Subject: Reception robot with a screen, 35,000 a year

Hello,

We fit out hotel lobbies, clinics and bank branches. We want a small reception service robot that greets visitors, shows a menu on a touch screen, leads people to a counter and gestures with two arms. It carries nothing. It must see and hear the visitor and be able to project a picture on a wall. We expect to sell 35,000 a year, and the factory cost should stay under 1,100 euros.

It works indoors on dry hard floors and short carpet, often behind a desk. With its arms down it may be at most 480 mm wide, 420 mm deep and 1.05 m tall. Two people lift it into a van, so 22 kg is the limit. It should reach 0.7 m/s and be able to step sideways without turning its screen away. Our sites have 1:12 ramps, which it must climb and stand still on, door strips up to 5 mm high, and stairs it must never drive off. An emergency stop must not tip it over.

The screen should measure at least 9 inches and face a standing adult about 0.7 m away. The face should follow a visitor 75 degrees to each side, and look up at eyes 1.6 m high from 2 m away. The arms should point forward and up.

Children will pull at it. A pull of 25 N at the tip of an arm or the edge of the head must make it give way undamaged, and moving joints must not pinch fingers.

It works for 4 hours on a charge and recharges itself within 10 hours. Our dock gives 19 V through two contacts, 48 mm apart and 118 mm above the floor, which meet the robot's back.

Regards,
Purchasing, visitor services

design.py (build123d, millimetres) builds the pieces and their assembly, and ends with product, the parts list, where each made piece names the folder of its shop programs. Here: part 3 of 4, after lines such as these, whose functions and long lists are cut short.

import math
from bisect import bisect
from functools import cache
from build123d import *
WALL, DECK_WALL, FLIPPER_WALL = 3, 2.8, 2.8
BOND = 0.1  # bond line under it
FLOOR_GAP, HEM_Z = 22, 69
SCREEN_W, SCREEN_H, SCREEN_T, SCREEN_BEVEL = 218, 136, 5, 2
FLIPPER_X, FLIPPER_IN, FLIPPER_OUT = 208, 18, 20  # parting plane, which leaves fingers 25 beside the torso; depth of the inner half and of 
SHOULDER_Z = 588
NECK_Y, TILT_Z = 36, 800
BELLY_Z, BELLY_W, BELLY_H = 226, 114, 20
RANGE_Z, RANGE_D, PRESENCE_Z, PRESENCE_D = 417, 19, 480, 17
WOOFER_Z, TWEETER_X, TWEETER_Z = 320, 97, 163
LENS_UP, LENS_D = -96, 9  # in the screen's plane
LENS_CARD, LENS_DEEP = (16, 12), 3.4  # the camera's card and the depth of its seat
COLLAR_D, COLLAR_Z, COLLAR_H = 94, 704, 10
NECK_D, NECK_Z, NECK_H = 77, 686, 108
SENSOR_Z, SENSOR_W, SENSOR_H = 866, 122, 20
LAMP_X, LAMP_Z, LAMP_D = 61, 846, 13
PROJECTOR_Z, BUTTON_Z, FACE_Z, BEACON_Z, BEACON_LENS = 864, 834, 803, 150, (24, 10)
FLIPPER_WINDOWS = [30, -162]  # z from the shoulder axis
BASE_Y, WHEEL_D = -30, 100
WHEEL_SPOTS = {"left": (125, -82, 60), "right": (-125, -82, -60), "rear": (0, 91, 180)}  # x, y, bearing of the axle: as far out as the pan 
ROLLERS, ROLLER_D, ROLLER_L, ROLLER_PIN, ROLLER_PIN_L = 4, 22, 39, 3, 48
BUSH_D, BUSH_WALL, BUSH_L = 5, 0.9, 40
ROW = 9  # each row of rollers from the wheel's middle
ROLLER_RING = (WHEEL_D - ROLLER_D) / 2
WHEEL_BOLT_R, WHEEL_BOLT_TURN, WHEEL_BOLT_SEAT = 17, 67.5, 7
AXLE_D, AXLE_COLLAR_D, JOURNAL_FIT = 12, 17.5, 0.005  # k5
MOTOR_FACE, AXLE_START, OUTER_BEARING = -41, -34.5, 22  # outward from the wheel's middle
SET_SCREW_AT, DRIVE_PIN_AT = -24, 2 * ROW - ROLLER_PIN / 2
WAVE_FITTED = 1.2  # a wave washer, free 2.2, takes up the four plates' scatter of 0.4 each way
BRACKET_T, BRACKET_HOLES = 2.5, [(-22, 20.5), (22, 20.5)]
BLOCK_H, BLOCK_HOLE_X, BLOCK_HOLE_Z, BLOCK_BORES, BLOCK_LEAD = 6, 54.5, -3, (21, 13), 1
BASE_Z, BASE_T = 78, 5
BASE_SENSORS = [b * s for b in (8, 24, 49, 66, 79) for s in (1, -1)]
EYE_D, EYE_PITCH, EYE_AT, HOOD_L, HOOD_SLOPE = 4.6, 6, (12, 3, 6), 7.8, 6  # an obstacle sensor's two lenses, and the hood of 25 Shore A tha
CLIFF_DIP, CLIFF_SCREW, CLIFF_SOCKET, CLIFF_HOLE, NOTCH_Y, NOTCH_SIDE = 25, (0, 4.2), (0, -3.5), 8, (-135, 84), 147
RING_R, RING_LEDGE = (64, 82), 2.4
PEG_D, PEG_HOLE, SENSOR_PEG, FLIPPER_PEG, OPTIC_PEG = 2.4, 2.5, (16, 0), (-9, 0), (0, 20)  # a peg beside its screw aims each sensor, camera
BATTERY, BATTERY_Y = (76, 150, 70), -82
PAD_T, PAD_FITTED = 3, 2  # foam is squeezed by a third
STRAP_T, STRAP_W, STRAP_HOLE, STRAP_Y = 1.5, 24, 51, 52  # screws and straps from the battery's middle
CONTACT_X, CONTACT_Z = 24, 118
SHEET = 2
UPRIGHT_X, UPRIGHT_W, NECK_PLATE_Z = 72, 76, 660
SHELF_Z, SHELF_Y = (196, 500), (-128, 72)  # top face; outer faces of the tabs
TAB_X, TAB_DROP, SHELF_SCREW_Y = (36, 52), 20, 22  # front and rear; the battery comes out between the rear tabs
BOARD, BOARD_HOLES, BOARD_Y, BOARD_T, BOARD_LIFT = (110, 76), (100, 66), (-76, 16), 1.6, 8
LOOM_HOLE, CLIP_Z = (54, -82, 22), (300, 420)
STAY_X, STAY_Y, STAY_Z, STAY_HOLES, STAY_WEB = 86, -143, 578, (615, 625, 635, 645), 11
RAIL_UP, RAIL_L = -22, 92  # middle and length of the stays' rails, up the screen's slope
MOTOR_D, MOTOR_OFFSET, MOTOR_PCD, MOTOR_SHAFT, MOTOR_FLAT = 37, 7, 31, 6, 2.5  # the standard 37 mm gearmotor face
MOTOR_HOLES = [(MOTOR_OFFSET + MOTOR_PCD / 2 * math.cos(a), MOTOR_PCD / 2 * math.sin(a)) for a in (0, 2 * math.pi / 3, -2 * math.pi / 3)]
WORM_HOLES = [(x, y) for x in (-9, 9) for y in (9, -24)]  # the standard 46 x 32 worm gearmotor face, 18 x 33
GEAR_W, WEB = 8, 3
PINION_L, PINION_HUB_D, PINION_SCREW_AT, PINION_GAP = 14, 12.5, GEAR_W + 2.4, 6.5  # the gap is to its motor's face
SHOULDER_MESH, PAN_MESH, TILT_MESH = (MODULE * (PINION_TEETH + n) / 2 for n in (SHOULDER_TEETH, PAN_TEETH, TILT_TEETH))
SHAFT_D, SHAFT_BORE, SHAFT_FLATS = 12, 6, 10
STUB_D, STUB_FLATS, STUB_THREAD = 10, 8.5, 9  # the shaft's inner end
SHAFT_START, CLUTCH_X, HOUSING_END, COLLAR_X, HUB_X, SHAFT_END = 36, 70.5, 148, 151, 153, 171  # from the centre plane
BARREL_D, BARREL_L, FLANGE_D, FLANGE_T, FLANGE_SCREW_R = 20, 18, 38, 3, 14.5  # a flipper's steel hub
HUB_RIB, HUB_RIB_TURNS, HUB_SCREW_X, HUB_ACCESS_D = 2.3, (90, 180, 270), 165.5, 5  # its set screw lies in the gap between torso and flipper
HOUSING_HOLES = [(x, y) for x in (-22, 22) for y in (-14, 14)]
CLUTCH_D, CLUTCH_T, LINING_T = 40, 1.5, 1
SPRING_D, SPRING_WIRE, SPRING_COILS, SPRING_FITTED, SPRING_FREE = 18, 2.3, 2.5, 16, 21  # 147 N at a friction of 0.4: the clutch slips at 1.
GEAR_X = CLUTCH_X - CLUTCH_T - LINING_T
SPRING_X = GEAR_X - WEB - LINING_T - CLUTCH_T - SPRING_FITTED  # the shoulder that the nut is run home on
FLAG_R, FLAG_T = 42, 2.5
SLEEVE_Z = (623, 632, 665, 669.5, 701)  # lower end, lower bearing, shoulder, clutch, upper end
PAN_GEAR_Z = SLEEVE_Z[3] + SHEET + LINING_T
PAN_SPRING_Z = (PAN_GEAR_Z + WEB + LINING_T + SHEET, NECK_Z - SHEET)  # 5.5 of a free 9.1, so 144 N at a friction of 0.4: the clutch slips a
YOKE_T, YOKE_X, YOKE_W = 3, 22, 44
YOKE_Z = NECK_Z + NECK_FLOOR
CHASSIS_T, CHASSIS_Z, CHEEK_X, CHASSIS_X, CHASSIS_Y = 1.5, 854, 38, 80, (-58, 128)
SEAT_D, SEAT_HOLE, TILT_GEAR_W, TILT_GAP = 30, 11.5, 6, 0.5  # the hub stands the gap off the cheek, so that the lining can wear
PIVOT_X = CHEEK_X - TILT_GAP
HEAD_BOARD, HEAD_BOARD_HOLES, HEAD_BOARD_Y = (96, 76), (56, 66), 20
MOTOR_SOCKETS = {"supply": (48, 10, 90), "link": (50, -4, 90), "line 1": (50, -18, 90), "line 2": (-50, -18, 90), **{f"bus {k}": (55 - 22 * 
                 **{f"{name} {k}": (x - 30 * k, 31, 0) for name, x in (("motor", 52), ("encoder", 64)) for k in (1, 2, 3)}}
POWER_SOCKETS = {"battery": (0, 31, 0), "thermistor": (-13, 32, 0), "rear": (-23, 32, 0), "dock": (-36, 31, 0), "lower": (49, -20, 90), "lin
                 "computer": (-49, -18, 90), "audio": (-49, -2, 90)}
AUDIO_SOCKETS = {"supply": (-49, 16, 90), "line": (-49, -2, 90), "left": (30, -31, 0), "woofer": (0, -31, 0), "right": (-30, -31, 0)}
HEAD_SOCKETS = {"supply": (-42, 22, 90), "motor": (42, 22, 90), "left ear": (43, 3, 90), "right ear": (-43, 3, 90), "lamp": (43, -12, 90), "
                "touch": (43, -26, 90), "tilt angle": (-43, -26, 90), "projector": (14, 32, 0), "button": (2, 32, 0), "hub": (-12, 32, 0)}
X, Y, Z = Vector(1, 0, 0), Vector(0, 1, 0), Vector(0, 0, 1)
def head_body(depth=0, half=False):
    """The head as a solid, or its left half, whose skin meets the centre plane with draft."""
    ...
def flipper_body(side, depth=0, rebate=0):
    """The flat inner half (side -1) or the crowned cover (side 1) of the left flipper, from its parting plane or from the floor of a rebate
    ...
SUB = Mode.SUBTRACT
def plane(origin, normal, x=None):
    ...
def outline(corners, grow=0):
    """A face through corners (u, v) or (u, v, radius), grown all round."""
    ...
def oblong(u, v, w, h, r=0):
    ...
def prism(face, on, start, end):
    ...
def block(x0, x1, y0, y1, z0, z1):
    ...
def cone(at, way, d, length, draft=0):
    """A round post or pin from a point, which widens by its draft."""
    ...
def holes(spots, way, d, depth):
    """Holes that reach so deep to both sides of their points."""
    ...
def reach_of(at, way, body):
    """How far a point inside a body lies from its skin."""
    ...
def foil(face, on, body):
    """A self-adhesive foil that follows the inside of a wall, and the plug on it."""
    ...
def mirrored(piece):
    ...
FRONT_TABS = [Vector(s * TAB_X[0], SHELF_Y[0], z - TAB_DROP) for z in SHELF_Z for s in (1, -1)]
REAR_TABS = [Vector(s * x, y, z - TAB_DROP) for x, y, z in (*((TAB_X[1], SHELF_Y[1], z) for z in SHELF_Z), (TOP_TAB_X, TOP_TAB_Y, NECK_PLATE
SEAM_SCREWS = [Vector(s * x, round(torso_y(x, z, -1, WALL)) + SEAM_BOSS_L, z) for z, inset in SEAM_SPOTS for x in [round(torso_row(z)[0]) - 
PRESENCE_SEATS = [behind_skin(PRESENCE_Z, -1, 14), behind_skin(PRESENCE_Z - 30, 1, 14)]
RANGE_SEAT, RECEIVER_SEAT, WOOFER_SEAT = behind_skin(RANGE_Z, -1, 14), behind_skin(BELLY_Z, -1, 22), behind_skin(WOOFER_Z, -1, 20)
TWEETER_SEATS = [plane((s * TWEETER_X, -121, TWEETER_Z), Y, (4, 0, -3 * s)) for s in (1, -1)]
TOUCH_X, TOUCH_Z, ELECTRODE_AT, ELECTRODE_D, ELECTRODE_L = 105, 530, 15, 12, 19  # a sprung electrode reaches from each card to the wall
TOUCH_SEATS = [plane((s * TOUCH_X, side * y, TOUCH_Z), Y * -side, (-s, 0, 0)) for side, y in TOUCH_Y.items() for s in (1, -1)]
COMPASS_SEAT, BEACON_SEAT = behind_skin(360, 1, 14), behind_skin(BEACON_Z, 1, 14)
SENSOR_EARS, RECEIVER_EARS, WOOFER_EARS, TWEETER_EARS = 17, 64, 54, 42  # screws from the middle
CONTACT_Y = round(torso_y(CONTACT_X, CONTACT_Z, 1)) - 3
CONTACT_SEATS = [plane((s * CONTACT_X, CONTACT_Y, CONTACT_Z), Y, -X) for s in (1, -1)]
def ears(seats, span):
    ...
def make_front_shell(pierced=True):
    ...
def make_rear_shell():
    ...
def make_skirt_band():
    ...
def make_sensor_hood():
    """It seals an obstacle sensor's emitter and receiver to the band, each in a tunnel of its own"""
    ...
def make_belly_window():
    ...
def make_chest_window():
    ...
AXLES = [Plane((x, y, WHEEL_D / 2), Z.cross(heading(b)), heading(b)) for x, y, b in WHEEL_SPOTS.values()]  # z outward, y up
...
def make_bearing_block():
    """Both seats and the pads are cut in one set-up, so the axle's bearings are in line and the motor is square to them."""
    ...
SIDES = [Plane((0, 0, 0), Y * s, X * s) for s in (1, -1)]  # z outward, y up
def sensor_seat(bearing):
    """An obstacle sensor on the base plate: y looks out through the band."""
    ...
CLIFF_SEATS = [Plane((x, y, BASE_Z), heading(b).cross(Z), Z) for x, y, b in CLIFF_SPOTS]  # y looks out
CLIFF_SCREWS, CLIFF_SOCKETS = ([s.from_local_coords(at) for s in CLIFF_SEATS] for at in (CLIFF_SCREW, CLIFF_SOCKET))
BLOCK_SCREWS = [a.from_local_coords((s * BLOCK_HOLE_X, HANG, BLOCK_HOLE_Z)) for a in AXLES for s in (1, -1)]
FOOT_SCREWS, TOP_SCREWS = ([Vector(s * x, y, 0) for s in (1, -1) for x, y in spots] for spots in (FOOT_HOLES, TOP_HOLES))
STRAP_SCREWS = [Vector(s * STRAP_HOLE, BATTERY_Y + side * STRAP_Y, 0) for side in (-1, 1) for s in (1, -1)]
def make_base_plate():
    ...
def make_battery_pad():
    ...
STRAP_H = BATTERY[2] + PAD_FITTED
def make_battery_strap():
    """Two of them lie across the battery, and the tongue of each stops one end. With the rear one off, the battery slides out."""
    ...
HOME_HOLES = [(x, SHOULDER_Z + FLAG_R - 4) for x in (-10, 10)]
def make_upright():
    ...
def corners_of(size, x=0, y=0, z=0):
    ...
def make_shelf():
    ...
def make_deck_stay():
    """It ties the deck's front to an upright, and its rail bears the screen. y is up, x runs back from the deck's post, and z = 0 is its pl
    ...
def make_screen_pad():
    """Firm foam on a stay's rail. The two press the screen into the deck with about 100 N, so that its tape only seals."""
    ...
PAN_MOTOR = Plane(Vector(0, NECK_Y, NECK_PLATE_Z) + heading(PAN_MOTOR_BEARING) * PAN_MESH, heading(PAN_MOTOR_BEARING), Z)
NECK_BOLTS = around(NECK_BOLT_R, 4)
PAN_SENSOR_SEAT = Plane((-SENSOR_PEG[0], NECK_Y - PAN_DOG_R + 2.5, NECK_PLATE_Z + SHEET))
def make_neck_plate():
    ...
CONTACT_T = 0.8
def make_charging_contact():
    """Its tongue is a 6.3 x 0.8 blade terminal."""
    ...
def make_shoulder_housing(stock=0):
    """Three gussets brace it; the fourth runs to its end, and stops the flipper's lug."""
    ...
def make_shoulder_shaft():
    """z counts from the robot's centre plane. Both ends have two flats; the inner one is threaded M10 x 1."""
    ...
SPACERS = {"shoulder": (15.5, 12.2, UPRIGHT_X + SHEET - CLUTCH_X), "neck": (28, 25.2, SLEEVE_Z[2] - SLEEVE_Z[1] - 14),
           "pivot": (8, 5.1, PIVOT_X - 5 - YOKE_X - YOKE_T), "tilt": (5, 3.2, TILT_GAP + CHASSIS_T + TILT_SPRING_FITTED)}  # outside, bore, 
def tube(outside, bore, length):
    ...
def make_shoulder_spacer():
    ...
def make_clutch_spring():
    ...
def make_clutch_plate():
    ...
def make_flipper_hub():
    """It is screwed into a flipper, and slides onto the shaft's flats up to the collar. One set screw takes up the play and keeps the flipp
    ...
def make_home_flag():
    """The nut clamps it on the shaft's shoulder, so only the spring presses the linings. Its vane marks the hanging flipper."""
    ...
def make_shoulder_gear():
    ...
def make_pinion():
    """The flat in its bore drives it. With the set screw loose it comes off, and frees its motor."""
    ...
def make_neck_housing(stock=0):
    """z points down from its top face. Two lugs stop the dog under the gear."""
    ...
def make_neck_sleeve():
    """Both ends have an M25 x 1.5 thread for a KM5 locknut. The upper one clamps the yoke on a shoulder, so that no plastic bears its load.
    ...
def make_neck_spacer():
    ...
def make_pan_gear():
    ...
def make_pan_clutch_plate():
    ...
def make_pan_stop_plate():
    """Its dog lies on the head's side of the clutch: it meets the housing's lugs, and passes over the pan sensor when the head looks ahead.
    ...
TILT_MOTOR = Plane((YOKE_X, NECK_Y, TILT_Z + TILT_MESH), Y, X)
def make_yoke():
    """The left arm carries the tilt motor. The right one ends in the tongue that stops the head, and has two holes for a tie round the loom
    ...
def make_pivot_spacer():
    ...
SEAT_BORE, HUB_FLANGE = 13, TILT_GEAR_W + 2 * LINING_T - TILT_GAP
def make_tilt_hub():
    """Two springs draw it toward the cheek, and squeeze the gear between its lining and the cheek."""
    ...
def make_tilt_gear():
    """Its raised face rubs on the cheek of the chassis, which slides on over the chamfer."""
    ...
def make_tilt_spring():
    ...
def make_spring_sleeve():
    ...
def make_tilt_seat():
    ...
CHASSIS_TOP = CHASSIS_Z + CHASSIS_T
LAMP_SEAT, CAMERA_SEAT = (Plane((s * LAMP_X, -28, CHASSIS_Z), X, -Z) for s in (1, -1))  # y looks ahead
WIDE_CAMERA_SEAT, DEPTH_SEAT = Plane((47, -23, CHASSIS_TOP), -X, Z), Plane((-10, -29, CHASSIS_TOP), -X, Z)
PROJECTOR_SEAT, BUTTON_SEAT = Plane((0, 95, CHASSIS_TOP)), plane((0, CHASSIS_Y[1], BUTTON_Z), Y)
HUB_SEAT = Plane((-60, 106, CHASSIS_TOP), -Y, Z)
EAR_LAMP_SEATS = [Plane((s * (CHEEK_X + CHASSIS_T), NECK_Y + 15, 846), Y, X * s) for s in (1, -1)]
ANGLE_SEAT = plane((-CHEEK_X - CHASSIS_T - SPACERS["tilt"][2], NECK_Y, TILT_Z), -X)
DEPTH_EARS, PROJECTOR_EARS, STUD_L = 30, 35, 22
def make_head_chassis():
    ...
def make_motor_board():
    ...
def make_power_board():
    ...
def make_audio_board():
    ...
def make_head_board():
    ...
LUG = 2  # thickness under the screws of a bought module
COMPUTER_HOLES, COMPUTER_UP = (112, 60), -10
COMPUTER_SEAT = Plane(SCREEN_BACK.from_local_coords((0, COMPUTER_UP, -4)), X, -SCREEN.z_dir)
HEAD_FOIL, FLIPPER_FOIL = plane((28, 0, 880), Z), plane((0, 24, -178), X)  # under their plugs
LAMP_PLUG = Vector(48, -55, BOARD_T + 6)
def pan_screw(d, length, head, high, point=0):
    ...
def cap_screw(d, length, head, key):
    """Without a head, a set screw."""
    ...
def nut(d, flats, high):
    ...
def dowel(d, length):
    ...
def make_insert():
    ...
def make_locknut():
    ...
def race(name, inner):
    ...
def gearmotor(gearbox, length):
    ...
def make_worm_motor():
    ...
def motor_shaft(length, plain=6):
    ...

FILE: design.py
def module(card, screws, *bodies):
    """A bought module: its card or lug, the holes for its screws, and what stands on it."""
    with BuildPart() as p:
        extrude(card, LUG)
        add(list(bodies))
        add(holes(screws, Z, 3.4, LUG), mode=SUB)
    return p.part


def eared(span, high, *bodies):
    return module(oblong(0, 0, 2 * span + 9, high, 3), [(-span, 0), (span, 0)], *bodies)


def peg(at):
    return cone(at, -Z, PEG_D, 2)


def make_obstacle_sensor():
    return module(oblong(8, 0, 24, 8, 1), [(0, 0)], peg(SENSOR_PEG), block(4.5, 19, -4, 3, 0, 10), *(cone(Vector(EYE_AT) + X * s * EYE_PITCH / 2, Y, EYE_D, 5) for s in (1, -1)))


def make_cliff_sensor():
    """It hangs under the base plate, where its socket's collar aims it, and looks ahead and down."""
    low, brow, reach = -47, -34, 7
    chin = reach - (brow - low) * math.tan(math.radians(CLIFF_DIP))
    look, eye = Y.rotate(Axis.X, -CLIFF_DIP), Vector(0, (reach + chin) / 2, (low + brow) / 2)
    with BuildPart() as p:
        with BuildSketch(Plane.YZ):
            add(outline([(-reach - 0.5, 0), (reach, 0), (reach, brow), (chin, low), (-reach - 0.5, low, 2)]))
        extrude(amount=6, both=True)
        add(cone(CLIFF_SOCKET, Z, CLIFF_HOLE - 0.2, BASE_T + 1))
        add([cone(CLIFF_SCREW, -Z, 3, 8), *holes([eye + X * s * 3 for s in (1, -1)], look, 4, 1)], mode=SUB)
    return p.part


def make_flipper_sensor():
    return module(oblong(4, 0, 32, 8, 1), [(0, 0)], peg(FLIPPER_PEG), block(5, 19, -4, 4, -7, 0))


def make_pan_sensor():
    return module(oblong(8, 0, 26, 7, 1), [(0, 0)], peg(SENSOR_PEG), prism(oblong(*SENSOR_PEG, 5, 4), Plane.XY, 0, 5.5))


def make_presence_sensor():
    return eared(SENSOR_EARS, 24, turned([(0, 0), (8, 0), (8, -14, 5), (0, -14)]), block(-9, 9, -8, 8, 0, 6))


def make_range_sensor():
    return eared(SENSOR_EARS, 14, cone((0, 0, 0), -Z, 11, 9), block(-8, 8, -5, 5, 0, 6))


def make_receiver_bar():
    return eared(RECEIVER_EARS, 14, *(cone((x, 0, 0), -Z, 6, 8) for x in range(-45, 46, 18)), block(-8, 8, -5, 5, 0, 6))


def make_compass():
    return eared(SENSOR_EARS, 20, block(-8, 8, -6, 6, 0, 6))


def make_dock_sensor():
    return eared(SENSOR_EARS, 14, prism(oblong(0, 0, *BEACON_LENS, BEACON_LENS[1] / 2), Plane.XY, -13, 0), block(-8, 8, -5, 5, 0, 6))


def make_tilt_sensor():
    return eared(SEAT_HOLE, 16, block(-2.5, 2.5, -2, 2, -4, 0), block(-5, 5, -8, 8, 0, 6))


def make_head_touch_foil():
    """Three fields ahead of the microphones and four behind them."""
    middle = MIC_SEAT.origin - HEAD_FOIL.origin
    with BuildSketch() as s:
        with Locations((middle.X, middle.Y)):
            RectangleRounded(88, 136, 26)
            RectangleRounded(76, 64, 6, mode=SUB)
    return foil(s.face(), HEAD_FOIL, head_body(WALL))


@cache
def make_left_touch_foil():
    return foil(oblong(0, -6, 32, 28, 6), FLIPPER_FOIL, flipper_body(1, FLIPPER_WALL, 2.2))


def make_right_touch_foil():
    return mirrored(make_left_touch_foil())


def make_touch_pad():
    return module(oblong(10, 0, 30, 36, 3), [(0, 0)], block(8, 20, -4, 4, 0, 6), cone((ELECTRODE_AT, 0, 0), -Z, ELECTRODE_D, ELECTRODE_L))


def speaker(span, w, h, deep):
    with BuildPart() as p:
        add(eared(span, 8, prism(oblong(0, 0, w, h, 8), Plane.XY, 0, deep)))
        add(turned([(0, 0), (h / 2 - 4, 0), (h / 7, h / 7), (0, h / 10)]), mode=SUB)
    return p.part


def make_home_sensor():
    return eared(10, 9, block(-5, 5, -3.5, 3.5, 0, 9))


def light_strip(length):
    return module(oblong(length / 2 - 5, 0, length, 12, 2), [(0, 0)], *(block(x, x + 5, -2.5, 2.5, 0, 3.6) for x in range(7, length - 10, 12)))


def optic(d):
    """A camera or a lamp, looking along y."""
    return module(oblong(0, 4, 12, 18, 2), [(0, 0)], peg(OPTIC_PEG), block(-7, 7, 6, 24, 0, 15), cone((0, 24, CHASSIS_Z - LAMP_Z), Y, d, 18))


def make_depth_sensor():
    return eared(DEPTH_EARS, 12, block(-46, 46, 5, 30, 0, 19), *(cone((x, 30, SENSOR_Z - CHASSIS_TOP), Y, 10, 3) for x in (-32, 8, 32)))


def make_projector():
    return eared(PROJECTOR_EARS, 12, block(-30, 30, -28, 31, 0, 15), *(block(x - 1, x + 1, -28, 20, 15, 21) for x in range(-28, 29, 7)), cone((0, 31, PROJECTOR_Z - CHASSIS_TOP), Y, 12.6, 29))


def make_power_button():
    return eared(SENSOR_EARS, 16, cone((0, 0, 0), Z, 12, 21))


def make_usb_hub():
    return module(oblong(14, 0, 38, 26, 2), [(0, 0)], block(6, 32, -12, 12, 0, 8))


def make_microphone_array():
    return eared(MIC_EARS, 10, cone((0, 0, 0), Z, 2 * MIC_R + 8, LUG), *(cone(v, -Z, 5, MIC_H) for v in MICS))


def make_face_display():
    return prism(oblong(0, 0, 105, 67, 2), Plane.XY, 0, 5)

def make_screen():
    with BuildPart() as p:
        extrude(oblong(0, -2, SCREEN_W + 8, SCREEN_H + 8, 8), SCREEN_T)
        add([cone(v, -Z, 7, 4) for v in corners_of(COMPUTER_HOLES, 0, COMPUTER_UP)])
        add([cone(v, Z, 3, 6) for v in corners_of(COMPUTER_HOLES, 0, COMPUTER_UP, -4)], mode=SUB)
        add(prism(oblong(0, -1.2, SCREEN_W - 0.8, SCREEN_H - 2.6, 7), Plane.XY, SCREEN_T, SCREEN_T + 2.2))
    return p.part


def make_computer():
    return module(oblong(0, 0, COMPUTER_HOLES[0] + 10, COMPUTER_HOLES[1] + 10, 3), corners_of(COMPUTER_HOLES), block(-48, 48, -30, 30, 0, 6), *(block(x - 1, x + 1, -20, 20, 6, 12) for x in range(-24, 25, 6)))


def make_chest_camera():
    """The lens lies sunk in the ring of its barrel."""
    r, high = LENS_D / 2 - BOND, LENS_DEEP - 2 * BOND
    with BuildPart() as p:
        extrude(oblong(0, 0, *LENS_CARD, 1), -6)
        add(turned([(0, 0), (r, 0), (r, high - 0.3), (r - 0.3, high), (r - 1, high), (r - 1.6, high - 0.8), (r - 2.4, high - 0.3), (0, high - 0.2)]))
    return p.part


def make_base_lamp():
    with BuildPart() as p:
        add(tube(2 * RING_R[1] - 4, 2 * RING_R[0] + 4, BOARD_T))
        add(prism(oblong(LAMP_PLUG.X, LAMP_PLUG.Y, 4.5, 8), Plane.XY, BOARD_T, LAMP_PLUG.Z))  # JST PH socket
    return p.part


def make_battery():
    with BuildPart() as p:
        Box(*BATTERY, align=(Align.CENTER, Align.CENTER, Align.MIN))
        fillet(p.edges(), 4)
    return p.part


def make_grommet():
    r = LOOM_HOLE[2] / 2
    return turned([(r - 2, -1.5), (r + 2, -1.5), (r + 2, 0), (r, 0), (r, BASE_T), (r + 2, BASE_T), (r + 2, BASE_T + 1.5), (r - 2, BASE_T + 1.5)])


def make_loom_clip():
    with BuildPart() as p:
        with BuildSketch(Plane.XZ):
            add(oblong(0, 10, 26, 20, 3))
            add([oblong(0, 10, 22, 16, 1), oblong(0, 19, 8, 4)], mode=SUB)
        extrude(amount=4.5, both=True)
        add(holes([(0, 0)], Z, 3.4, LUG), mode=SUB)
    return p.part


# ---- Assembly ---------------------------------------------------------------------------------
def along(frames, *offsets, turn=0, over=False):
    """Places along the z of each frame, turned about it, or turned over."""
    return [Location(f) * Pos(0, 0, z) * Rot(0, 0, turn) * Rot(180 * over, 0, 0) for f in frames for z in offsets or [0]]


def heads(spots, out, under=0):
    """Places of screws whose heads face out, over so much that they clamp."""
    return [Location(plane(Vector(v) + Vector(out) * under, out)) for v in spots]


def ear_heads(seats, span=0):
    return [Location(s) * Pos(x, 0, LUG) for s in seats for x in ((-span, span) if span else (0,))]


SHOULDERS = [Plane((0, 0, SHOULDER_Z), s.x_dir, s.z_dir) for s in SIDES]
PIVOTS = [Plane((0, NECK_Y, TILT_Z), s.x_dir, s.z_dir) for s in SIDES]
TILT_SPRINGS = [plane((PIVOT_X, NECK_Y + s * SEAT_HOLE, TILT_Z), X) for s in (1, -1)]
NECK = [Plane((0, NECK_Y, 0))]
ARM_MOTORS = [Plane((s * (UPRIGHT_X + SHEET), 0, SHOULDER_Z - SHOULDER_MESH), -Z, X * -s) for s in (1, -1)]
PINIONS = along(ARM_MOTORS, PINION_GAP) + along([PAN_MOTOR], PINION_GAP + PINION_L, turn=180, over=True) + along([TILT_MOTOR], 1 + PINION_L, turn=270, over=True)
FLIPPER_HUBS = [plane((s * COLLAR_X, 0, SHOULDER_Z), X * s) for s in (1, -1)]
HOME_SEATS = [plane((s * (UPRIGHT_X + SHEET - 16), 0, HOME_HOLES[0][1]), X * -s) for s in (1, -1)]
CLIP_SEATS = [plane((s * STAY_X, side * UPRIGHT_W / 2, z), Y * side) for s in (1, -1) for side in (1, -1) for z in CLIP_Z]
BOARD_SEATS = [Plane((0, y, z - SHEET + BOARD_LIFT)) for z in SHELF_Z for y in BOARD_Y]  # wheel motors, power, upper motors, audio
HEAD_BOARD_SEAT = Plane((0, HEAD_BOARD_Y, CHASSIS_Z + BOARD_LIFT))
LEFT, RIGHT = (Pos(s * FLIPPER_X, 0, SHOULDER_Z) for s in (1, -1))


def in_flippers(frames):
    """Frames of the left flipper, and then their like in the right one, with x and z mirrored."""
    flip = lambda v: Vector(-v.X, v.Y, v.Z)
    return [*(Plane(f.origin + LEFT.position, f.x_dir, f.z_dir) for f in frames), *(Plane(flip(f.origin) + RIGHT.position, flip(f.x_dir), flip(f.z_dir)) for f in frames)]


# ---- Looms -------------------------------------------------------------------------
def lead(d, finish, *way):
    """A cable along corners, which it takes in arcs. A name among them is the body that carries the corners after it."""
    body, corners = "base", []
    for item in way:
        if isinstance(item, str):
            body = item
        else:
            corners.append((body, Vector(item)))
    legs = [b - a for (_, a), (_, b) in zip(corners, corners[1:])]
    wants = [0, *(4 * d * math.tan(math.radians(a.get_angle(b)) / 2) + 1 for a, b in zip(legs, legs[1:])), 0]
    room = [min((leg.length - 1) / (a + b + 0.1), 1) for leg, a, b in zip(legs, wants, wants[1:])]
    back = [w * min(room[max(k - 1, 0):k + 1]) for k, w in enumerate(wants)]
    through = [[corners[i][0], [round(v, 1) for v in corners[i][1] + leg.normalized() * s * back[i]], [round(v, 3) for v in leg.normalized()]] for k, leg in enumerate(legs) for i, s in ((k, 1), (k + 1, -1))]
    return {"d": d, "finish": finish, "through": through}


def twin(d, finish, *way, twist=0):
    """Two cores side by side, in the room of one cable."""
    through = lead(d, finish, *way)["through"]
    ways = [Vector(u) for _, _, u in through]
    aside = [plane((0, 0, 0), ways[0]).y_dir.cross(ways[0]).rotate(Axis((0, 0, 0), ways[0]), twist) * d / 4]
    for u, v in zip(ways, ways[1:]):
        aside.append(aside[-1] - (u + v) * aside[-1].dot(v) / (1 + u.dot(v)))
    return [{"d": d / 2, "finish": colour, "through": [[body, [round(c, 2) for c in Vector(p) + n * s], u] for (body, p, u), n in zip(through, aside)]} for s, colour in ((1, finish), (-1, "black rubber"))]


def sockets(seat, table):
    def plug(name, z, aside=0):
        """The way down from a height into a socket."""
        at = seat.from_local_coords((table[name][0] + aside, table[name][1], BOARD_T))
        return [Vector(at.X, at.Y, z), at]
    return plug


def into(seat, x, y, z, rise):
    return [seat.from_local_coords((x, y, z + rise)), seat.from_local_coords((x, y, z))]


def looms():
    RED, BLACK, GREY, BLUE = "#b02820 plastic", "black rubber", "#909498 plastic", "#2850a0 plastic"  # supply, motors, sensors, data and sound
    lower, power, upper, audio, head = map(sockets, [*BOARD_SEATS, HEAD_BOARD_SEAT], (MOTOR_SOCKETS, POWER_SOCKETS, MOTOR_SOCKETS, AUDIO_SOCKETS, HEAD_SOCKETS))
    computer = lambda x, y: into(COMPUTER_SEAT, x, y, 6, 28)
    encoder = lambda k, x, z: AXLES[k].from_local_coords((MOTOR_OFFSET + x, 0, MOTOR_FACE - z))

    def up_from_base(dx, dy, low, high):
        x, y = LOOM_HOLE[0] + dx, LOOM_HOLE[1] + dy
        return [(x, y, low), (x, y, 112), (x + 30, y + 22, 172), (x + 30, y + 22, high)]

    def up_the_neck(x, dy, low, behind):
        """It is free to twist from under the sleeve to the yoke, and crosses the tilt axis."""
        y = NECK_Y + 2 * dy
        return [(x, NECK_Y + dy, low), "neck", (x, NECK_Y + dy, 712), (-12, y, 748), "head", (-12, y, behind - 6), (-16, 79, behind)]

    lamp = LAMP_PLUG + (0, BASE_Y, FLOOR_GAP + WALL + RING_LEDGE)
    to_base_lamp = [lamp, lamp + Z * 9, (-30, lamp.Y, lamp.Z + 9), (-30, lamp.Y, 66), *up_from_base(-4, -3, 66, 226), *lower("line 1", 226)]
    plug_on = lambda seat, body: seat.origin + seat.z_dir * (reach_of(seat.origin, seat.z_dir, body) - 2.5)
    crown, hand = plug_on(HEAD_FOIL, head_body(WALL)), plug_on(FLIPPER_FOIL, flipper_body(1, FLIPPER_WALL, 2.2)) + LEFT.position
    cables = [
        *twin(7, RED, (25, BATTERY_Y + BATTERY[1] / 2, 135), (25, 50, 135), (0, 88, 150), (0, 88, 250), *power("battery", 250)),
        *twin(2, GREY, (-20, BATTERY_Y + BATTERY[1] / 2, 135), (-20, 50, 135), (-13, 80, 150), (-13, 80, 226), *power("thermistor", 226)),
        lead(6, RED, *power("lower", 254)[::-1], *lower("supply", 254)),
        lead(5, RED, *power("upper", 266)[::-1], (52, -48, 266), (92, -49, 272), (92, -49, 548), *upper("supply", 548)),
        lead(5, RED, *power("computer", 266)[::-1], (-52, -48, 266), (-92, -49, 272), (-92, -49, 548), (-62, -54, 552), (-42, -62, 572), *computer(-42, 15)),
        *twin(3, RED, *power("audio", 235)[::-1], (-56, 49, 258), (-80, 49, 280), (-80, 49, 532), *audio("supply", 532), twist=45),
        lead(4.5, RED, *power("head", 240)[::-1], (80, 50, 270), (80, 50, 520), *up_the_neck(3.5, 0, 570, 826), (-66, 78, 826), (-72, 42, 842), (-72, 42, 885), *head("supply", 885)),
        lead(4.5, BLACK, encoder(0, -15, 71), encoder(0, -35, 71), *up_from_base(3.5, 4.5, 50, 244), *lower("motor 1", 244)),
        lead(4.5, BLACK, encoder(1, 15, 71), encoder(1, 60, 71), (30, -104, 54), *up_from_base(3.5, -3.5, 54, 238), *lower("motor 2", 238)),
        lead(4.5, BLACK, encoder(2, -10, 74), encoder(2, -10, 106), *up_from_base(-3.5, 4.5, 56, 232), (20, -62, 232), *lower("motor 3", 232)),
        *(lead(1.2, colour, *(Vector(v) + Y * pin for v in to_base_lamp)) for pin, colour in ((-2, RED), (0, BLACK), (2, GREY))),  # 5 V, ground, data
        lead(2.5, GREY, (-6, -113, BELLY_Z + 5), (-6, -113, 244), *lower("bus 2", 244)),
        lead(4.5, BLACK, *into(PAN_MOTOR, MOTOR_OFFSET, 0, -62, -50)[::-1], *upper("motor 2", 548)),
        lead(2, GREY, *(PAN_SENSOR_SEAT.from_local_coords((x, 0, 1.6)) for x in (21, 62)), (46, 0, 642), (24, -16, 626), (24, -24, 604), (-11, -80, 540), *upper("bus 3", 540)),
        lead(2.5, GREY, *upper("bus 2", 526)[::-1], (4, -134, 526), (4, -134, PRESENCE_Z + 8)),
        lead(2.5, GREY, (0, -134, PRESENCE_Z - 8), (0, -134, 458), (0, -117, 436), (0, -117, RANGE_Z + 5)),
        lead(2.5, GREY, *power("rear", 290)[::-1], (-23, -20, 290), (-23, -20, 335), (-10, 68, 335), (-10, 103, 245), *(BEACON_SEAT.from_local_coords((-4, y, 4)) for y in (35, 5))),
        lead(2.5, GREY, (6, 72, 442), (6, 72, 425), (6, 66, 400), (6, 66, 340), (6, 104, 245), *(BEACON_SEAT.from_local_coords((4, y, 4)) for y in (35, 5))),
        lead(2.5, GREY, (0, 72, 442), (0, 72, 425), (0, 75, 385), (0, 75, 366)),
        *twin(3, BLUE, (20, -60, WOOFER_Z + 36), (20, -60, 376), (79, -46, 398), (79, -46, 532), (56, -42, 532), (40, -28, 532), *audio("woofer", 532)),
        lead(2.5, BLUE, *audio("line", 536)[::-1], (-50, -38, 546), (-36, -48, 580), *computer(-42, -10)),
        lead(2, BLUE, *into(LENS_SEAT, 0, 0, -6, -14)[::-1], (0, -92, 580), *computer(0, 26)),
        lead(1, BLUE, COMPUTER_SEAT.from_local_coords((0, 35, 1)), *into(COMPUTER_SEAT, 0, 44, -4, 5)),
        lead(4, BLUE, *computer(-32, 0)[::-1], (-6, -12, 592), *up_the_neck(-2, -3.4, 592, 834), (-62, 76, 834), (-64, 54, 846), (-64, 54, 877), (-62, 82, 877), (-62, 82, CHASSIS_TOP + 8)),
        lead(4, BLUE, *computer(32, 0)[::-1], (2, -12, 584), *up_the_neck(-2, 3.4, 582, 818), (-54, 74, 818), (-54, 52, 842), (-54, 54, 868), (-50, 80, 868), (-30, 78, 866)),
        lead(3.5, BLACK, "neck", (9.2, 46.5, 762), (10, 66, 762), (12, 66, 790), "head", (32, 74, 820), (62, 68, 826), (68, 44, 846), (68, 44, 882), *head("motor", 882)),
        *twin(2, GREY, "head", (LAMP_X, -34, 843), (LAMP_X, 12, 843), (LAMP_X, 12, 878), *head("lamp", 878)),
        lead(2.5, GREY, "head", (-20, -60.5, 769.5), (-20, -60.5, 757), (-58, -40, 760), (-61, -24, 822), (-61, 12, 834), (-61, 12, 879), *head("display", 879)),
        lead(2.5, GREY, "head", *(ANGLE_SEAT.origin + (-4, 0, z) for z in (8, 22)), (-53, 16, 834), (-53, 16, 886), *head("tilt angle", 886)),
        lead(2, GREY, "head", crown - Y * 3, crown - Y * 18 - Z * 4, *head("touch", 884)),
        *twin(2, GREY, "head", *head("button", 885)[::-1], (4, 90, 885), (36, 135, 880), (36, 136, BUTTON_Z), (6, 136, BUTTON_Z)),
        *twin(2.5, RED, "head", *head("projector", 882)[::-1], (17.5, 76, 882), (17.5, 76, CHASSIS_TOP + 15)),
        *twin(2.5, RED, "head", *head("hub", 880)[::-1], (-40, 68, 880), (-56, 84, 877), (-56, 84, CHASSIS_TOP + 8)),
        lead(2.5, BLUE, "head", (-65, -34, 843), (-74, 20, 843), (-80, 46, 860), (-70, 74, 860)),
        lead(2.5, BLUE, "head", (47, -36, CHASSIS_TOP + 15), (47, -36, 881), (-30, 10, 880), (-34, 66, 883.5), (-50, 92, 881), (-50, 92, CHASSIS_TOP + 8)),
        lead(2.5, BLUE, "head", (-20, -42, CHASSIS_TOP + 19), (-20, -42, 885), (-24, 70, 885), (-40, 98, 885), (-58, 98, 880), (-58, 98, CHASSIS_TOP + 8)),
        lead(2.5, BLUE, "head", (-20, 69.6, 889), (-45, 80, 888), (-68, 92, 880), (-68, 92, CHASSIS_TOP + 8))]
    for k, (s, side) in enumerate(((1, "left"), (-1, "right"))):
        at, arm = lambda x, y, z: (s * x, y, z), f"{side} flipper"
        eyes, (high, low, _) = [sensor_seat(b) for b in BASE_SENSORS[k::2]], in_flippers(flipper_seats())[3 * k:3 * k + 3]
        cables += [
            lead(2, RED, at(CONTACT_X, CONTACT_Y - 12, CONTACT_Z - 17), at(CONTACT_X, 108, CONTACT_Z - 17), at(CONTACT_X, 108, 130), (-34 + 2 * s, 96, 156 + 2 * s), (-34 + 2 * s, 88, 280), *power("dock", 280, 2 * s)),
            *(lead(2.5, GREY, *into(a, 12 - 4 * s, 0, 10, 12)[::-1], *into(b, 12 + 4 * s, 0, 10, 12)) for a, b in zip(eyes, eyes[1:])),
            lead(2.5, GREY, *into(eyes[0], 12 + 4 * s, 0, 10, 12)[::-1], at(50, -160, 125), at(54, -134, 185), at(36, -125, 246), *lower(f"bus {1 + 3 * k}", 246)),
            *(lead(2.5, GREY, *into(cliff, *CLIFF_SOCKET, BASE_T + 1, 28 + over)[::-1], *into(eye, 12 - aside * s, 0, 10, 19 + over))
              for cliff, eye, aside, over in zip(CLIFF_SEATS[k::2], (eyes[1], eyes[4], eyes[4]), (0, 4, 0), (0, 0, 5))),  # the side sensor's passes over the rear one's
            *twin(2.5, BLUE, *into(TWEETER_SEATS[k], 0, 0, 20, 16)[::-1], at(97, -76, 250), at(80, -54, 288), at(80, -54, 527), at(64, -46, 527), at(56, -22, 527), *audio(side, 527)),
            lead(4.5, BLACK, at(131, -15, 542), at(128, -62, 540), at(60, -60, 540), *upper(f"motor {1 + 2 * k}", 540)),
            lead(2, GREY, at(57, -14.5, 626), at(57, -40, 626), at(58, -90, 580), *upper(f"line {1 + k}", 550)),
            lead(2.5, GREY, at(4, -115, RANGE_Z), at(4, -100, RANGE_Z), at(90, -100, 470), *into(TOUCH_SEATS[k], 15, 0, 6, 15)),
            lead(2.5, GREY, at(5, 70, 450), at(5, 57, 450), *(TOUCH_SEATS[2 + k].from_local_coords((14, 0, 4)) - Z * z for z in (40, 4))),
            *twin(4, GREY, *upper(f"bus {1 + 3 * k}", 556)[::-1], at(18, -24, 560), at(18, 0, SHOULDER_Z), arm, at(FLIPPER_X - 4, 0, SHOULDER_Z), at(FLIPPER_X, 28, 555), at(FLIPPER_X, 28, 521)),
            *twin(2, GREY, "head", at(41.5, 47, 842), at(58, 47, 842), at(58, 23, 848), at(60, 23, 878), *head(f"{side} ear", 878)),
            lead(2, GREY, arm, at(FLIPPER_X, 18, 500), at(FLIPPER_X, -30, 500), *(high.from_local_coords((x, 0, 1)) for x in (-28, -12))),
            lead(2, GREY, arm, at(FLIPPER_X, 24, 451), at(FLIPPER_X, 24, 440), at(hand.X, hand.Y, hand.Z + 14), at(hand.X, hand.Y, hand.Z + 3)),
            lead(2, GREY, arm, at(FLIPPER_X, 18, 470), at(FLIPPER_X, -22, 470), *(low.from_local_coords((x, 0, 1)) for x in (32, 20)))]
    return cables


if __name__ == "__main__":
    rows = [a * Pos(0, 0, s * ROW) * Rot(0, 0, 45 * (s > 0)) for a in along(AXLES) for s in (-1, 1)]
    rollers = [row * Rot(0, 0, 360 * k / ROLLERS) * Pos(ROLLER_RING, 0, 0) * Rot(90, 0, 0) for row in rows for k in range(ROLLERS)]
    wheel_bolts = [a * Pos(v) for a in along(AXLES) for v in around(WHEEL_BOLT_R, 4, WHEEL_BOLT_TURN)]
    base_sensors = [sensor_seat(b) for b in BASE_SENSORS]
    arm_sensors, arm_lamps = in_flippers(flipper_seats()[:2]), in_flippers(flipper_seats()[2:])
    board_posts = [*(v for s in BOARD_SEATS for v in corners_of(BOARD_HOLES, *s.origin)), *corners_of(HEAD_BOARD_HOLES, *HEAD_BOARD_SEAT.origin)]
    base_top, neck_top = BASE_Z + BASE_T, NECK_PLATE_Z + SHEET
    m3, m4, tapping, long_tapping = pan_screw(3, 6, 5.6, 2.4), pan_screw(4, 8, 8, 3.1), pan_screw(2.9, 9.5, 5.5, 2.4, 2.3), pan_screw(3.5, 13, 6.6, 2.9, 2.8)
    flipper_screw, ring_lining = pan_screw(2.9, 13, 5.5, 2.4, 2.3), tube(CLUTCH_D, SEAT_D + 0.2, LINING_T)

    def copies(piece, places):
        return [place * piece for place in places]

    assembly = Compound(children=[
        Pos(0, 0, BASE_Z) * make_base_plate(),  # Base plate-1
        Pos(*LOOM_HOLE[:2], BASE_Z) * make_grommet(),  # Grommet-1
        *copies(make_motor_bracket(), along(AXLES, MOTOR_FACE)),  # Motor bracket
        *copies(gearmotor(24, 74), along(AXLES, MOTOR_FACE)),  # Wheel motor
        *copies(motor_shaft(21), along(AXLES, MOTOR_FACE)),  # Wheel motor shaft
        *copies(m3, [a * Pos(*h) for a in along(AXLES, MOTOR_FACE + BRACKET_T) for h in MOTOR_HOLES]),  # Wheel motor screw
        *copies(make_wheel_axle(), along(AXLES, AXLE_START)),  # Wheel axle
        *copies(cap_screw(4, 5, 0, 2), [a * Pos(0, 0.01 - MOTOR_FLAT - 5, 0) * Rot(90, 0, 0) for a in along(AXLES, SET_SCREW_AT)]),  # Set screw
        *copies(tube(17, AXLE_D + 0.2, WAVE_FITTED), along(AXLES, AXLE_START + AXLE_COLLAR)),  # Wheel wave washer
        *copies(tube(ROLLER_PIN, 1.8, 20), [a * Pos(0, 10, 0) * Rot(90, 0, 0) for a in along(AXLES, DRIVE_PIN_AT)]),  # Drive pin
        *copies(make_wheel_plate(), [row * Rot(turn, 0, 0) for row in rows for turn in (180, 0)]),  # Wheel plate
        *copies(make_omni_roller(), rollers),  # Omni roller
        *copies(make_roller_bush(), along(rollers, -BUSH_L / 2)),  # Roller bush
        *copies(dowel(ROLLER_PIN, ROLLER_PIN_L), along(rollers, -ROLLER_PIN_L / 2)),  # Roller pin
        *copies(cap_screw(3, 40, 5.5, 2.5), along(wheel_bolts, ROW + WHEEL_BOLT_SEAT)),  # Wheel bolt
        *copies(nut(3, 5.5, 4), along(wheel_bolts, -ROW - WHEEL_BOLT_SEAT, over=True)),  # Wheel nut
        *copies(make_bearing_block(), along(AXLES)),  # Bearing block
        *copies(race("688", False), along(AXLES, OUTER_BEARING)),  # Wheel bearing outer ring
        *copies(race("688", True), along(AXLES, OUTER_BEARING)),  # Wheel bearing inner ring
        *copies(race("6802", False), along(AXLES, AXLE_START)),  # Axle bearing outer ring
        *copies(race("6802", True), along(AXLES, AXLE_START)),  # Axle bearing inner ring
        *copies(pan_screw(4, 12, 8, 3.1), along([a * Pos(*h) for a in along(AXLES) for h in BRACKET_HOLES], MOTOR_FACE, over=True)),  # Bracket screw
        *copies(pan_screw(4, 10, 8, 3.1), heads(BLOCK_SCREWS, -Z, BLOCK_H)),  # Block screw
        *copies(make_obstacle_sensor(), along(base_sensors)),  # Obstacle sensor
        *copies(m3, ear_heads(base_sensors)),  # Sensor screw
        *copies(make_sensor_hood(), [s * Pos(EYE_AT) * Rot(-90, 0, 0) for s in along(base_sensors)]),  # Sensor hood
        *copies(make_cliff_sensor(), along(CLIFF_SEATS)),  # Cliff sensor
        *copies(pan_screw(3, 10, 5.6, 2.4), heads(CLIFF_SCREWS, Z, BASE_T)),  # Cliff sensor screw
        Pos(0, BATTERY_Y, base_top) * make_battery_pad(),  # Battery pad-1
        Pos(0, BATTERY_Y, base_top + STRAP_H - BATTERY[2]) * make_battery(),  # Battery-1
        *copies(make_battery_strap(), [Pos(0, BATTERY_Y + side * STRAP_Y, base_top + STRAP_H) * Rot(0, 0, 90 - 90 * side) for side in (-1, 1)]),  # Battery strap
        *copies(cap_screw(4, 8, 7, 3), heads(STRAP_SCREWS, Z, base_top + STRAP_T)),  # Strap screw
        *copies(make_upright(), along(SIDES, UPRIGHT_X)),  # Upright
        *copies(m4, heads(FOOT_SCREWS, Z, base_top + SHEET)),  # Foot screw
        *copies(make_shelf(), [Pos(0, 0, z - SHEET) for z in SHELF_Z]),  # Shelf
        *copies(m4, [s * Pos(k * SHELF_SCREW_Y, z - TAB_DROP) for z in SHELF_Z for s in along(SIDES, UPRIGHT_X + SHEET) for k in (1, -1)]),  # Shelf screw
        *copies(tube(4.2, 3, BOARD_LIFT), heads(board_posts, Z, -BOARD_LIFT)),  # Board standoff
        *copies(make_motor_board(), along(BOARD_SEATS[::2])),  # Motor board
        Location(BOARD_SEATS[1]) * make_power_board(),  # Power board-1
        Location(BOARD_SEATS[3]) * make_audio_board(),  # Audio board-1
        Location(HEAD_BOARD_SEAT) * make_head_board(),  # Head board-1
        *copies(m3, heads(board_posts, Z, BOARD_T)),  # Board screw
        *copies(make_loom_clip(), along(CLIP_SEATS)),  # Loom clip
        *copies(m3, ear_heads(CLIP_SEATS)),  # Clip screw
        *copies(make_deck_stay(), heads([(s * STAY_X - STAY_WEB, STAY_Y, STAY_Z) for s in (1, -1)], X)),  # Deck stay
        *copies(cap_screw(4, 8, 7, 3), heads([(s * STAY_X, -UPRIGHT_W / 2, z) for k, s in enumerate((1, -1)) for z in STAY_HOLES[k::2]], Y, SHEET)),  # Stay screw
        *copies(make_screen_pad(), [Location(SCREEN_BACK) * Pos(s * STAY_X, RAIL_UP, -PAD_FITTED) for s in (1, -1)]),  # Screen pad
        *copies(make_shoulder_housing(), along(SHOULDERS, UPRIGHT_X + SHEET)),  # Shoulder housing
        *copies(m3, [s * Pos(*h) for s in along(SHOULDERS, UPRIGHT_X + SHEET + WEB) for h in HOUSING_HOLES]),  # Housing screw
        *copies(race("6901", False), along(SHOULDERS, UPRIGHT_X + SHEET, HOUSING_END - 6)),  # Shoulder bearing outer ring
        *copies(race("6901", True), along(SHOULDERS, UPRIGHT_X + SHEET, HOUSING_END - 6)),  # Shoulder bearing inner ring
        *copies(gearmotor(26, 62), along([*ARM_MOTORS, PAN_MOTOR])),  # Joint motor
        *copies(motor_shaft(21), along([*ARM_MOTORS, PAN_MOTOR])),  # Joint motor shaft
        *copies(m3, [m * Pos(*h) for m in along([*ARM_MOTORS, PAN_MOTOR], SHEET) for h in MOTOR_HOLES]),  # Joint motor screw
        *copies(make_pinion(), PINIONS),  # Pinion
        *copies(cap_screw(3, 4, 0, 1.5), [p * Pos(0, -MOTOR_FLAT - 4 + 0.01, PINION_SCREW_AT) * Rot(90, 0, 0) for p in PINIONS]),  # Pinion set screw
        *copies(make_shoulder_shaft(), along(SHOULDERS)),  # Shoulder shaft
        *copies(make_shoulder_spacer(), along(SHOULDERS, CLUTCH_X)),  # Shoulder spacer
        *copies(make_clutch_plate(), along(SHOULDERS, CLUTCH_X - CLUTCH_T, SPRING_X + SPRING_FITTED)),  # Clutch plate
        *copies(tube(CLUTCH_D, 24, LINING_T), along(SHOULDERS, GEAR_X, GEAR_X - WEB - LINING_T)),  # Clutch lining
        *copies(make_shoulder_gear(), along(SHOULDERS, GEAR_X, over=True)),  # Shoulder gear
        *copies(make_clutch_spring(), along(SHOULDERS, SPRING_X)),  # Clutch spring
        *copies(make_home_flag(), along(SHOULDERS, SPRING_X - FLAG_T)),  # Home flag
        *copies(nut(STUB_D, 16, 5), along(SHOULDERS, SPRING_X - FLAG_T, over=True)),  # Clutch nut
        *copies(make_flipper_hub(), along(FLIPPER_HUBS)),  # Flipper hub
        *copies(cap_screw(4, 5, 0, 2), heads([(s * HUB_SCREW_X, SHAFT_FLATS / 2, SHOULDER_Z) for s in (1, -1)], Y, 5)),  # Flipper set screw
        *copies(flipper_screw, along(in_flippers([plane(v, X) for v in FLANGE_TIPS]), FLANGE_T)),  # Flange screw
        *copies(tube(4.2, 3, 16), along(ear_heads(HOME_SEATS, 10), -LUG - 16)),  # Home standoff
        *copies(make_home_sensor(), along(HOME_SEATS)),  # Home sensor
        *copies(m3, ear_heads(HOME_SEATS, 10)),  # Home screw
        LEFT * make_left_flipper_shell(),  # Left flipper shell-1
        LEFT * make_left_flipper_cover(),  # Left flipper cover-1
        LEFT * make_left_flipper_tip(),  # Left flipper tip-1
        RIGHT * make_right_flipper_shell(),  # Right flipper shell-1
        RIGHT * make_right_flipper_cover(),  # Right flipper cover-1
        RIGHT * make_right_flipper_tip(),  # Right flipper tip-1
        LEFT * make_left_touch_foil(),  # Left touch foil-1
        RIGHT * make_right_touch_foil(),  # Right touch foil-1
        *copies(make_flipper_window(), along(in_flippers([flipper_edge(z) for z in FLIPPER_WINDOWS]), -2.9)),  # Flipper window
        *copies(make_flipper_sensor(), along(arm_sensors)),  # Flipper sensor
        *copies(light_strip(70), along(arm_lamps)),  # Flipper light
        *copies(tapping, ear_heads(in_flippers(flipper_seats()))),  # Flipper module screw
        *copies(flipper_screw, along(in_flippers([plane(v, -X) for v in COVER_TIPS]), WALL)),  # Flipper screw
        Pos(0, 0, NECK_PLATE_Z) * make_neck_plate(),  # Neck plate-1
        *copies(m4, heads(TOP_SCREWS, Z, neck_top)),  # Neck plate screw
        *copies(make_neck_housing(), along(NECK, SLEEVE_Z[2], over=True)),  # Neck housing
        *copies(m3, heads([v + Y * NECK_Y for v in NECK_BOLTS], Z, SLEEVE_Z[2])),  # Neck housing screw
        *copies(race("6805", False), along(NECK, SLEEVE_Z[1], SLEEVE_Z[2] - 7)),  # Neck bearing outer ring
        *copies(race("6805", True), along(NECK, SLEEVE_Z[1], SLEEVE_Z[2] - 7)),  # Neck bearing inner ring
        Pos(0, NECK_Y, SLEEVE_Z[1] + 7) * make_neck_spacer(),  # Neck spacer-1
        Pos(0, NECK_Y, SLEEVE_Z[0]) * make_neck_sleeve(),  # Neck sleeve-1
        *copies(make_locknut(), along(NECK, SLEEVE_Z[1], over=True) + along(NECK, YOKE_Z + YOKE_T)),  # Locknut
        Pos(0, NECK_Y, SLEEVE_Z[3]) * make_pan_stop_plate(),  # Pan stop plate-1
        *copies(ring_lining, along(NECK, PAN_GEAR_Z - LINING_T, PAN_GEAR_Z + WEB)),  # Pan lining
        Pos(0, NECK_Y, PAN_GEAR_Z) * make_pan_gear(),  # Pan gear-1

        *copies(make_pan_clutch_plate(), along(NECK, PAN_SPRING_Z[0] - SHEET, PAN_SPRING_Z[1])),  # Pan clutch plate
        Pos(0, NECK_Y, PAN_SPRING_Z[0]) * tube(38, 30.6, PAN_SPRING_Z[1] - PAN_SPRING_Z[0]),  # Pan wave spring-1
        Location(PAN_SENSOR_SEAT) * make_pan_sensor(),  # Pan sensor-1
        *copies(m3, ear_heads([PAN_SENSOR_SEAT])),  # Pan sensor screw
        Pos(0, NECK_Y, NECK_Z) * make_neck_cover(),  # Neck cover-1
        Pos(0, NECK_Y, COLLAR_Z) * make_neck_collar(),  # Neck collar-1
        Pos(0, NECK_Y, YOKE_Z) * make_yoke(),  # Yoke-1
        Location(TILT_MOTOR) * make_worm_motor(),  # Tilt motor-1
        *copies(motor_shaft(15, 1), along([TILT_MOTOR], turn=90)),  # Tilt motor shaft
        *copies(m3, [Location(TILT_MOTOR) * Pos(*h, YOKE_T) for h in WORM_HOLES]),  # Tilt motor screw
        *copies(make_pivot_spacer(), along(PIVOTS, YOKE_X + YOKE_T)),  # Pivot spacer
        *copies(race("625", False), along(PIVOTS, PIVOT_X - 5)),  # Tilt bearing outer ring
        *copies(race("625", True), along(PIVOTS, PIVOT_X - 5)),  # Tilt bearing inner ring
        *copies(dowel(5, STUD_L), along(PIVOTS, YOKE_X)),  # Pivot stud
        *copies(nut(5, 8, 6.2), along(PIVOTS, PIVOT_X)),  # Pivot nut
        Location(PIVOTS[1].offset(-PIVOT_X)) * make_tilt_hub(),  # Tilt hub-1
        Location(PIVOTS[1].offset(LINING_T - CHEEK_X)) * make_tilt_gear(),  # Tilt gear-1
        *copies(ring_lining, along(PIVOTS[:1], PIVOT_X - HUB_FLANGE)),  # Tilt lining
        *copies(make_spring_sleeve(), along(TILT_SPRINGS) + heads(ears([ANGLE_SEAT], SEAT_HOLE), X)),  # Spring sleeve
        *copies(make_tilt_spring(), along(TILT_SPRINGS, TILT_GAP + CHASSIS_T)),  # Tilt spring
        *copies(tube(9, 3.2, 0.8), along(TILT_SPRINGS, SPACERS["tilt"][2])),  # Tilt washer
        *copies(pan_screw(3, 20, 5.6, 2.4), along(TILT_SPRINGS, SPACERS["tilt"][2] + 0.8)),  # Hub screw
        Location(PIVOTS[0].offset(-CHEEK_X)) * make_tilt_seat(),  # Tilt seat-1
        Location(PIVOTS[1].offset(YOKE_X + STUD_L)) * dowel(6, 3),  # Tilt magnet-1
        Location(ANGLE_SEAT) * make_tilt_sensor(),  # Tilt sensor-1
        *copies(pan_screw(3, 25, 5.6, 2.4), ear_heads([ANGLE_SEAT], SEAT_HOLE)),  # Seat screw
        Pos(0, 0, CHASSIS_Z) * make_head_chassis(),  # Head chassis-1
        Location(plane((0, CHASSIS_Y[0], FACE_Z), -Y)) * make_face_display(),  # Face display-1
        Location(LAMP_SEAT) * optic(LAMP_D),  # White lamp-1
        Location(CAMERA_SEAT) * optic(7),  # Camera-1
        Location(WIDE_CAMERA_SEAT) * optic(9),  # Wide camera-1
        Location(DEPTH_SEAT) * make_depth_sensor(),  # Depth sensor-1
        Location(PROJECTOR_SEAT) * make_projector(),  # Projector-1
        Location(BUTTON_SEAT) * make_power_button(),  # Power button-1
        Location(HUB_SEAT) * make_usb_hub(),  # USB hub-1
        *copies(light_strip(36), along(EAR_LAMP_SEATS)),  # Ear lamp
        *copies(m3, ear_heads([WIDE_CAMERA_SEAT, HUB_SEAT]) + ear_heads([DEPTH_SEAT], DEPTH_EARS) + ear_heads([PROJECTOR_SEAT], PROJECTOR_EARS)),  # Optics screw
        *copies(m3, ear_heads([LAMP_SEAT, CAMERA_SEAT, *EAR_LAMP_SEATS]) + ear_heads([BUTTON_SEAT], SENSOR_EARS)),  # Head module screw
        Pos() * make_left_head_frame(),  # Left head frame-1
        Pos() * make_right_head_frame(),  # Right head frame-1
        *copies(m3, [h for s in (1, -1) for h in heads([(s * v.X, v.Y, v.Z) for v in FRAME_FLOORS], X * s, WALL)]),  # Head frame screw
        Pos() * make_head_top(),  # Head top-1
        Pos() * make_head_touch_foil(),  # Head touch foil-1
        Pos(MIC_SEAT.origin + Z * (MIC_H + PAD_FITTED - PAD_T)) * make_microphone_gasket(),  # Microphone gasket-1
        Location(MIC_SEAT) * make_microphone_array(),  # Microphone array-1
        *copies(tapping, ear_heads([MIC_SEAT], MIC_EARS)),  # Microphone screw
        Pos() * make_crown_panel(),  # Crown panel-1
        Pos() * make_visor(),  # Visor-1
        Pos() * make_sensor_window(),  # Sensor window-1
        Pos() * make_left_ear_light(),  # Left ear light-1
        Pos() * make_left_ear_grille(),  # Left ear grille-1
        Pos() * make_right_ear_light(),  # Right ear light-1
        Pos() * make_right_ear_grille(),  # Right ear grille-1
        Pos() * make_shoulder_deck(),  # Shoulder deck-1
        *copies(pan_screw(4.2, 13, 8, 3.5, 3.4), heads(DECK_TIPS, -Z, SHEET)),  # Deck screw
        Location(SCREEN_BACK) * make_screen(),  # Screen-1
        Location(COMPUTER_SEAT) * make_computer(),  # Computer-1
        *copies(m3, [Location(COMPUTER_SEAT) * Pos(v) for v in corners_of(COMPUTER_HOLES, z=LUG)]),  # Computer screw
        Location(LENS_SEAT.offset(-BOND)) * make_chest_camera(),  # Chest camera-1
        Pos() * make_front_shell(),  # Front shell-1
        *copies(long_tapping, heads(FRONT_TABS, Y, SHEET)),  # Front screw
        Pos() * make_skirt_band(),  # Skirt band-1
        Pos() * make_belly_window(),  # Belly window-1
        Pos() * make_chest_window(),  # Chest window-1
        *copies(make_presence_sensor(), along(PRESENCE_SEATS)),  # Presence sensor
        Location(RANGE_SEAT) * make_range_sensor(),  # Range sensor-1
        Location(RECEIVER_SEAT) * make_receiver_bar(),  # Infrared receiver bar-1
        Location(WOOFER_SEAT) * speaker(WOOFER_EARS, 94, 72, 52),  # Woofer-1
        *copies(speaker(TWEETER_EARS, 46, 40, 20), along(TWEETER_SEATS)),  # Tweeter
        *copies(make_touch_pad(), along(TOUCH_SEATS)),  # Touch pad
        *copies(tapping, ear_heads([PRESENCE_SEATS[0], RANGE_SEAT], SENSOR_EARS) + ear_heads([RECEIVER_SEAT], RECEIVER_EARS) + ear_heads(TOUCH_SEATS[:2])),  # Front module screw
        *copies(tapping, ear_heads([WOOFER_SEAT], WOOFER_EARS) + ear_heads(TWEETER_SEATS, TWEETER_EARS)),  # Speaker screw
        Pos() * make_rear_shell(),  # Rear shell-1
        *copies(m4, heads(REAR_TABS, Y, WALL)),  # Rear screw
        *copies(make_insert(), heads(SEAM_SCREWS, Y)),  # Seam insert
        *copies(m4, heads(SEAM_SCREWS, Y, WALL)),  # Seam screw
        Location(COMPASS_SEAT) * make_compass(),  # Gyroscope and compass-1
        Location(BEACON_SEAT) * make_dock_sensor(),  # Dock sensor-1
        *copies(tapping, ear_heads([PRESENCE_SEATS[1], COMPASS_SEAT, BEACON_SEAT], SENSOR_EARS) + ear_heads(TOUCH_SEATS[2:])),  # Rear module screw
        *copies(make_charging_contact(), along(CONTACT_SEATS)),  # Charging contact
        *copies(tapping, [Location(s) * Pos(0, 12, CONTACT_T) for s in CONTACT_SEATS]),  # Contact screw
        Pos() * make_base_pan(),  # Base pan-1
        *copies(m4, heads(PAN_FLOORS, -Z, WALL)),  # Pan screw
        Pos(0, BASE_Y, FLOOR_GAP + WALL) * make_light_ring(),  # Light ring-1
        Pos(0, BASE_Y, FLOOR_GAP + WALL + RING_LEDGE) * make_base_lamp(),  # Base lamp-1
    ])

    # ---- Product ------------------------------------------------------------------------------
    def each(name, last, first=1):
        return [f"{name}-{k}" for k in range(first, last + 1)]

    def share(name, k, count):
        """The copies of the k-th wheel, shoulder or shelf."""
        return each(name, k * count, (k - 1) * count + 1)

    def thread(d, start, way, length, male=False, pitch=None):
        return {"male": male, "d": d, "pitch": pitch or {3: 0.5, 4: 0.7}[d], "from": list(Vector(start)), "to": list(Vector(start) + way * length)}

    def made(material, finish, *names, **more):
        return {n: {"folder": n.lower().replace(" ", "_"), "material": material, "finish": finish, **more} for n in names}

    def standard(size, *names):
        return {n: {"bought": size} for n in names}

    def unit(name, grams, finish="black plastic", **more):
        return {"bought": name, "grams": grams, "finish": finish, **more}

    def rings(name, k):
        return [f"{name} bearing outer ring-{k}", f"{name} bearing inner ring-{k}"]

    def put(names, way=None, travel=30):
        return {"put": [names] if isinstance(names, str) else names, **({"from": list(way), "travel": travel} if way else {})}

    def group(name, *steps):
        return {"group": name, "steps": list(steps)}

    def fit_pinion(k, way):
        return put(f"Pinion-{k}", way), put(f"Pinion set screw-{k}", -Plane(PINIONS[k - 1]).y_dir)

    def hinge(name, on, moves, place, **more):
        return {"name": name, "type": "hinge", "on": on, "moves": moves, "at": list(Location(place).position), "axis": list(Plane(Location(place)).z_dir), **more}

    WHEELS, ARMS = list(enumerate(WHEEL_SPOTS, 1)), [(1, "Left"), (2, "Right")]
    WHEEL_MOTOR = "37 mm brushed DC gear motor 12 V 25 W 30:1, 170 rpm, 0.8 N m, with Hall encoder and suppression capacitors"
    JOINT_MOTOR = "37 mm brushed DC gear motor 12 V 6 W 70:1, 55 rpm, 0.45 N m, with Hall encoder and suppression capacitors"
    WORM_MOTOR = "self-locking DC worm gear motor 12 V 4 W 260:1, 20 rpm, 0.6 N m, with Hall encoder and suppression capacitors"
    motor_threads = [thread(3, h, -Z, 6) for h in MOTOR_HOLES]
    pieces = {
        **made("ABS", "white plastic", "Front shell", "Rear shell", "Left head frame", "Right head frame", "Head top"),
        **made("PC", "white plastic", "Left flipper cover", "Right flipper cover", "Light ring"),
        **made("PC", "#dcdcf0 plastic", "Left ear light", "Right ear light"),
        **made("ABS", "silver paint", "Shoulder deck", "Base pan", "Neck collar", "Left flipper shell", "Right flipper shell", "Left flipper tip", "Right flipper tip"),
        **made("PC", "black plastic", "Visor", "Crown panel", "Sensor window", "Skirt band", "Belly window", "Chest window", "Flipper window"),  # tinted: they pass infrared and the face's light
        **made("ABS", "black plastic", "Left ear grille", "Right ear grille", "Neck cover"),
        **made("PA6-GF30", "dark grey plastic", "Wheel plate", "Shoulder housing", "Neck housing"),
        **made("acetal (POM)", "#f0ead8 plastic", "Shoulder gear", "Pan gear", "Tilt gear"),
        **made("rubber NR", "black rubber", "Omni roller"),
        **made("TPE", "black rubber", "Sensor hood"),
        **made("foam", "black rubber", "Battery pad", "Screen pad", "Microphone gasket"),
        **made("mild steel S235", "zinc steel", "Base plate"),
        **made("galvanised steel DX51D", "zinc steel", "Pan stop plate", "Pan clutch plate", "Motor bracket", "Battery strap", "Upright", "Shelf", "Deck stay", "Neck plate", "Yoke", "Head chassis", "Clutch plate", "Home flag"),
        **made("brass C260", "nickel", "Charging contact"),
        **made("brass C260", "brass", "Roller bush"),
        **made("aluminium A380", "aluminium", "Bearing block"),
        **made("sintered steel", "steel", "Pinion", "Flipper hub"),
        **made("spring steel", "steel", "Clutch spring", "Tilt spring"),
        **made("free-cutting steel 11SMnPb30", "steel", "Wheel axle", "Pivot spacer", "Spring sleeve"),
        **made("free-cutting steel 11SMnPb30", "steel", "Shoulder shaft", threads=[thread(STUB_D, (0, 0, SHAFT_START), Z, STUB_THREAD, True, 1)]),
        **made("aluminium 6061-T6", "aluminium", "Shoulder spacer", "Neck spacer", "Tilt hub", "Tilt seat"),
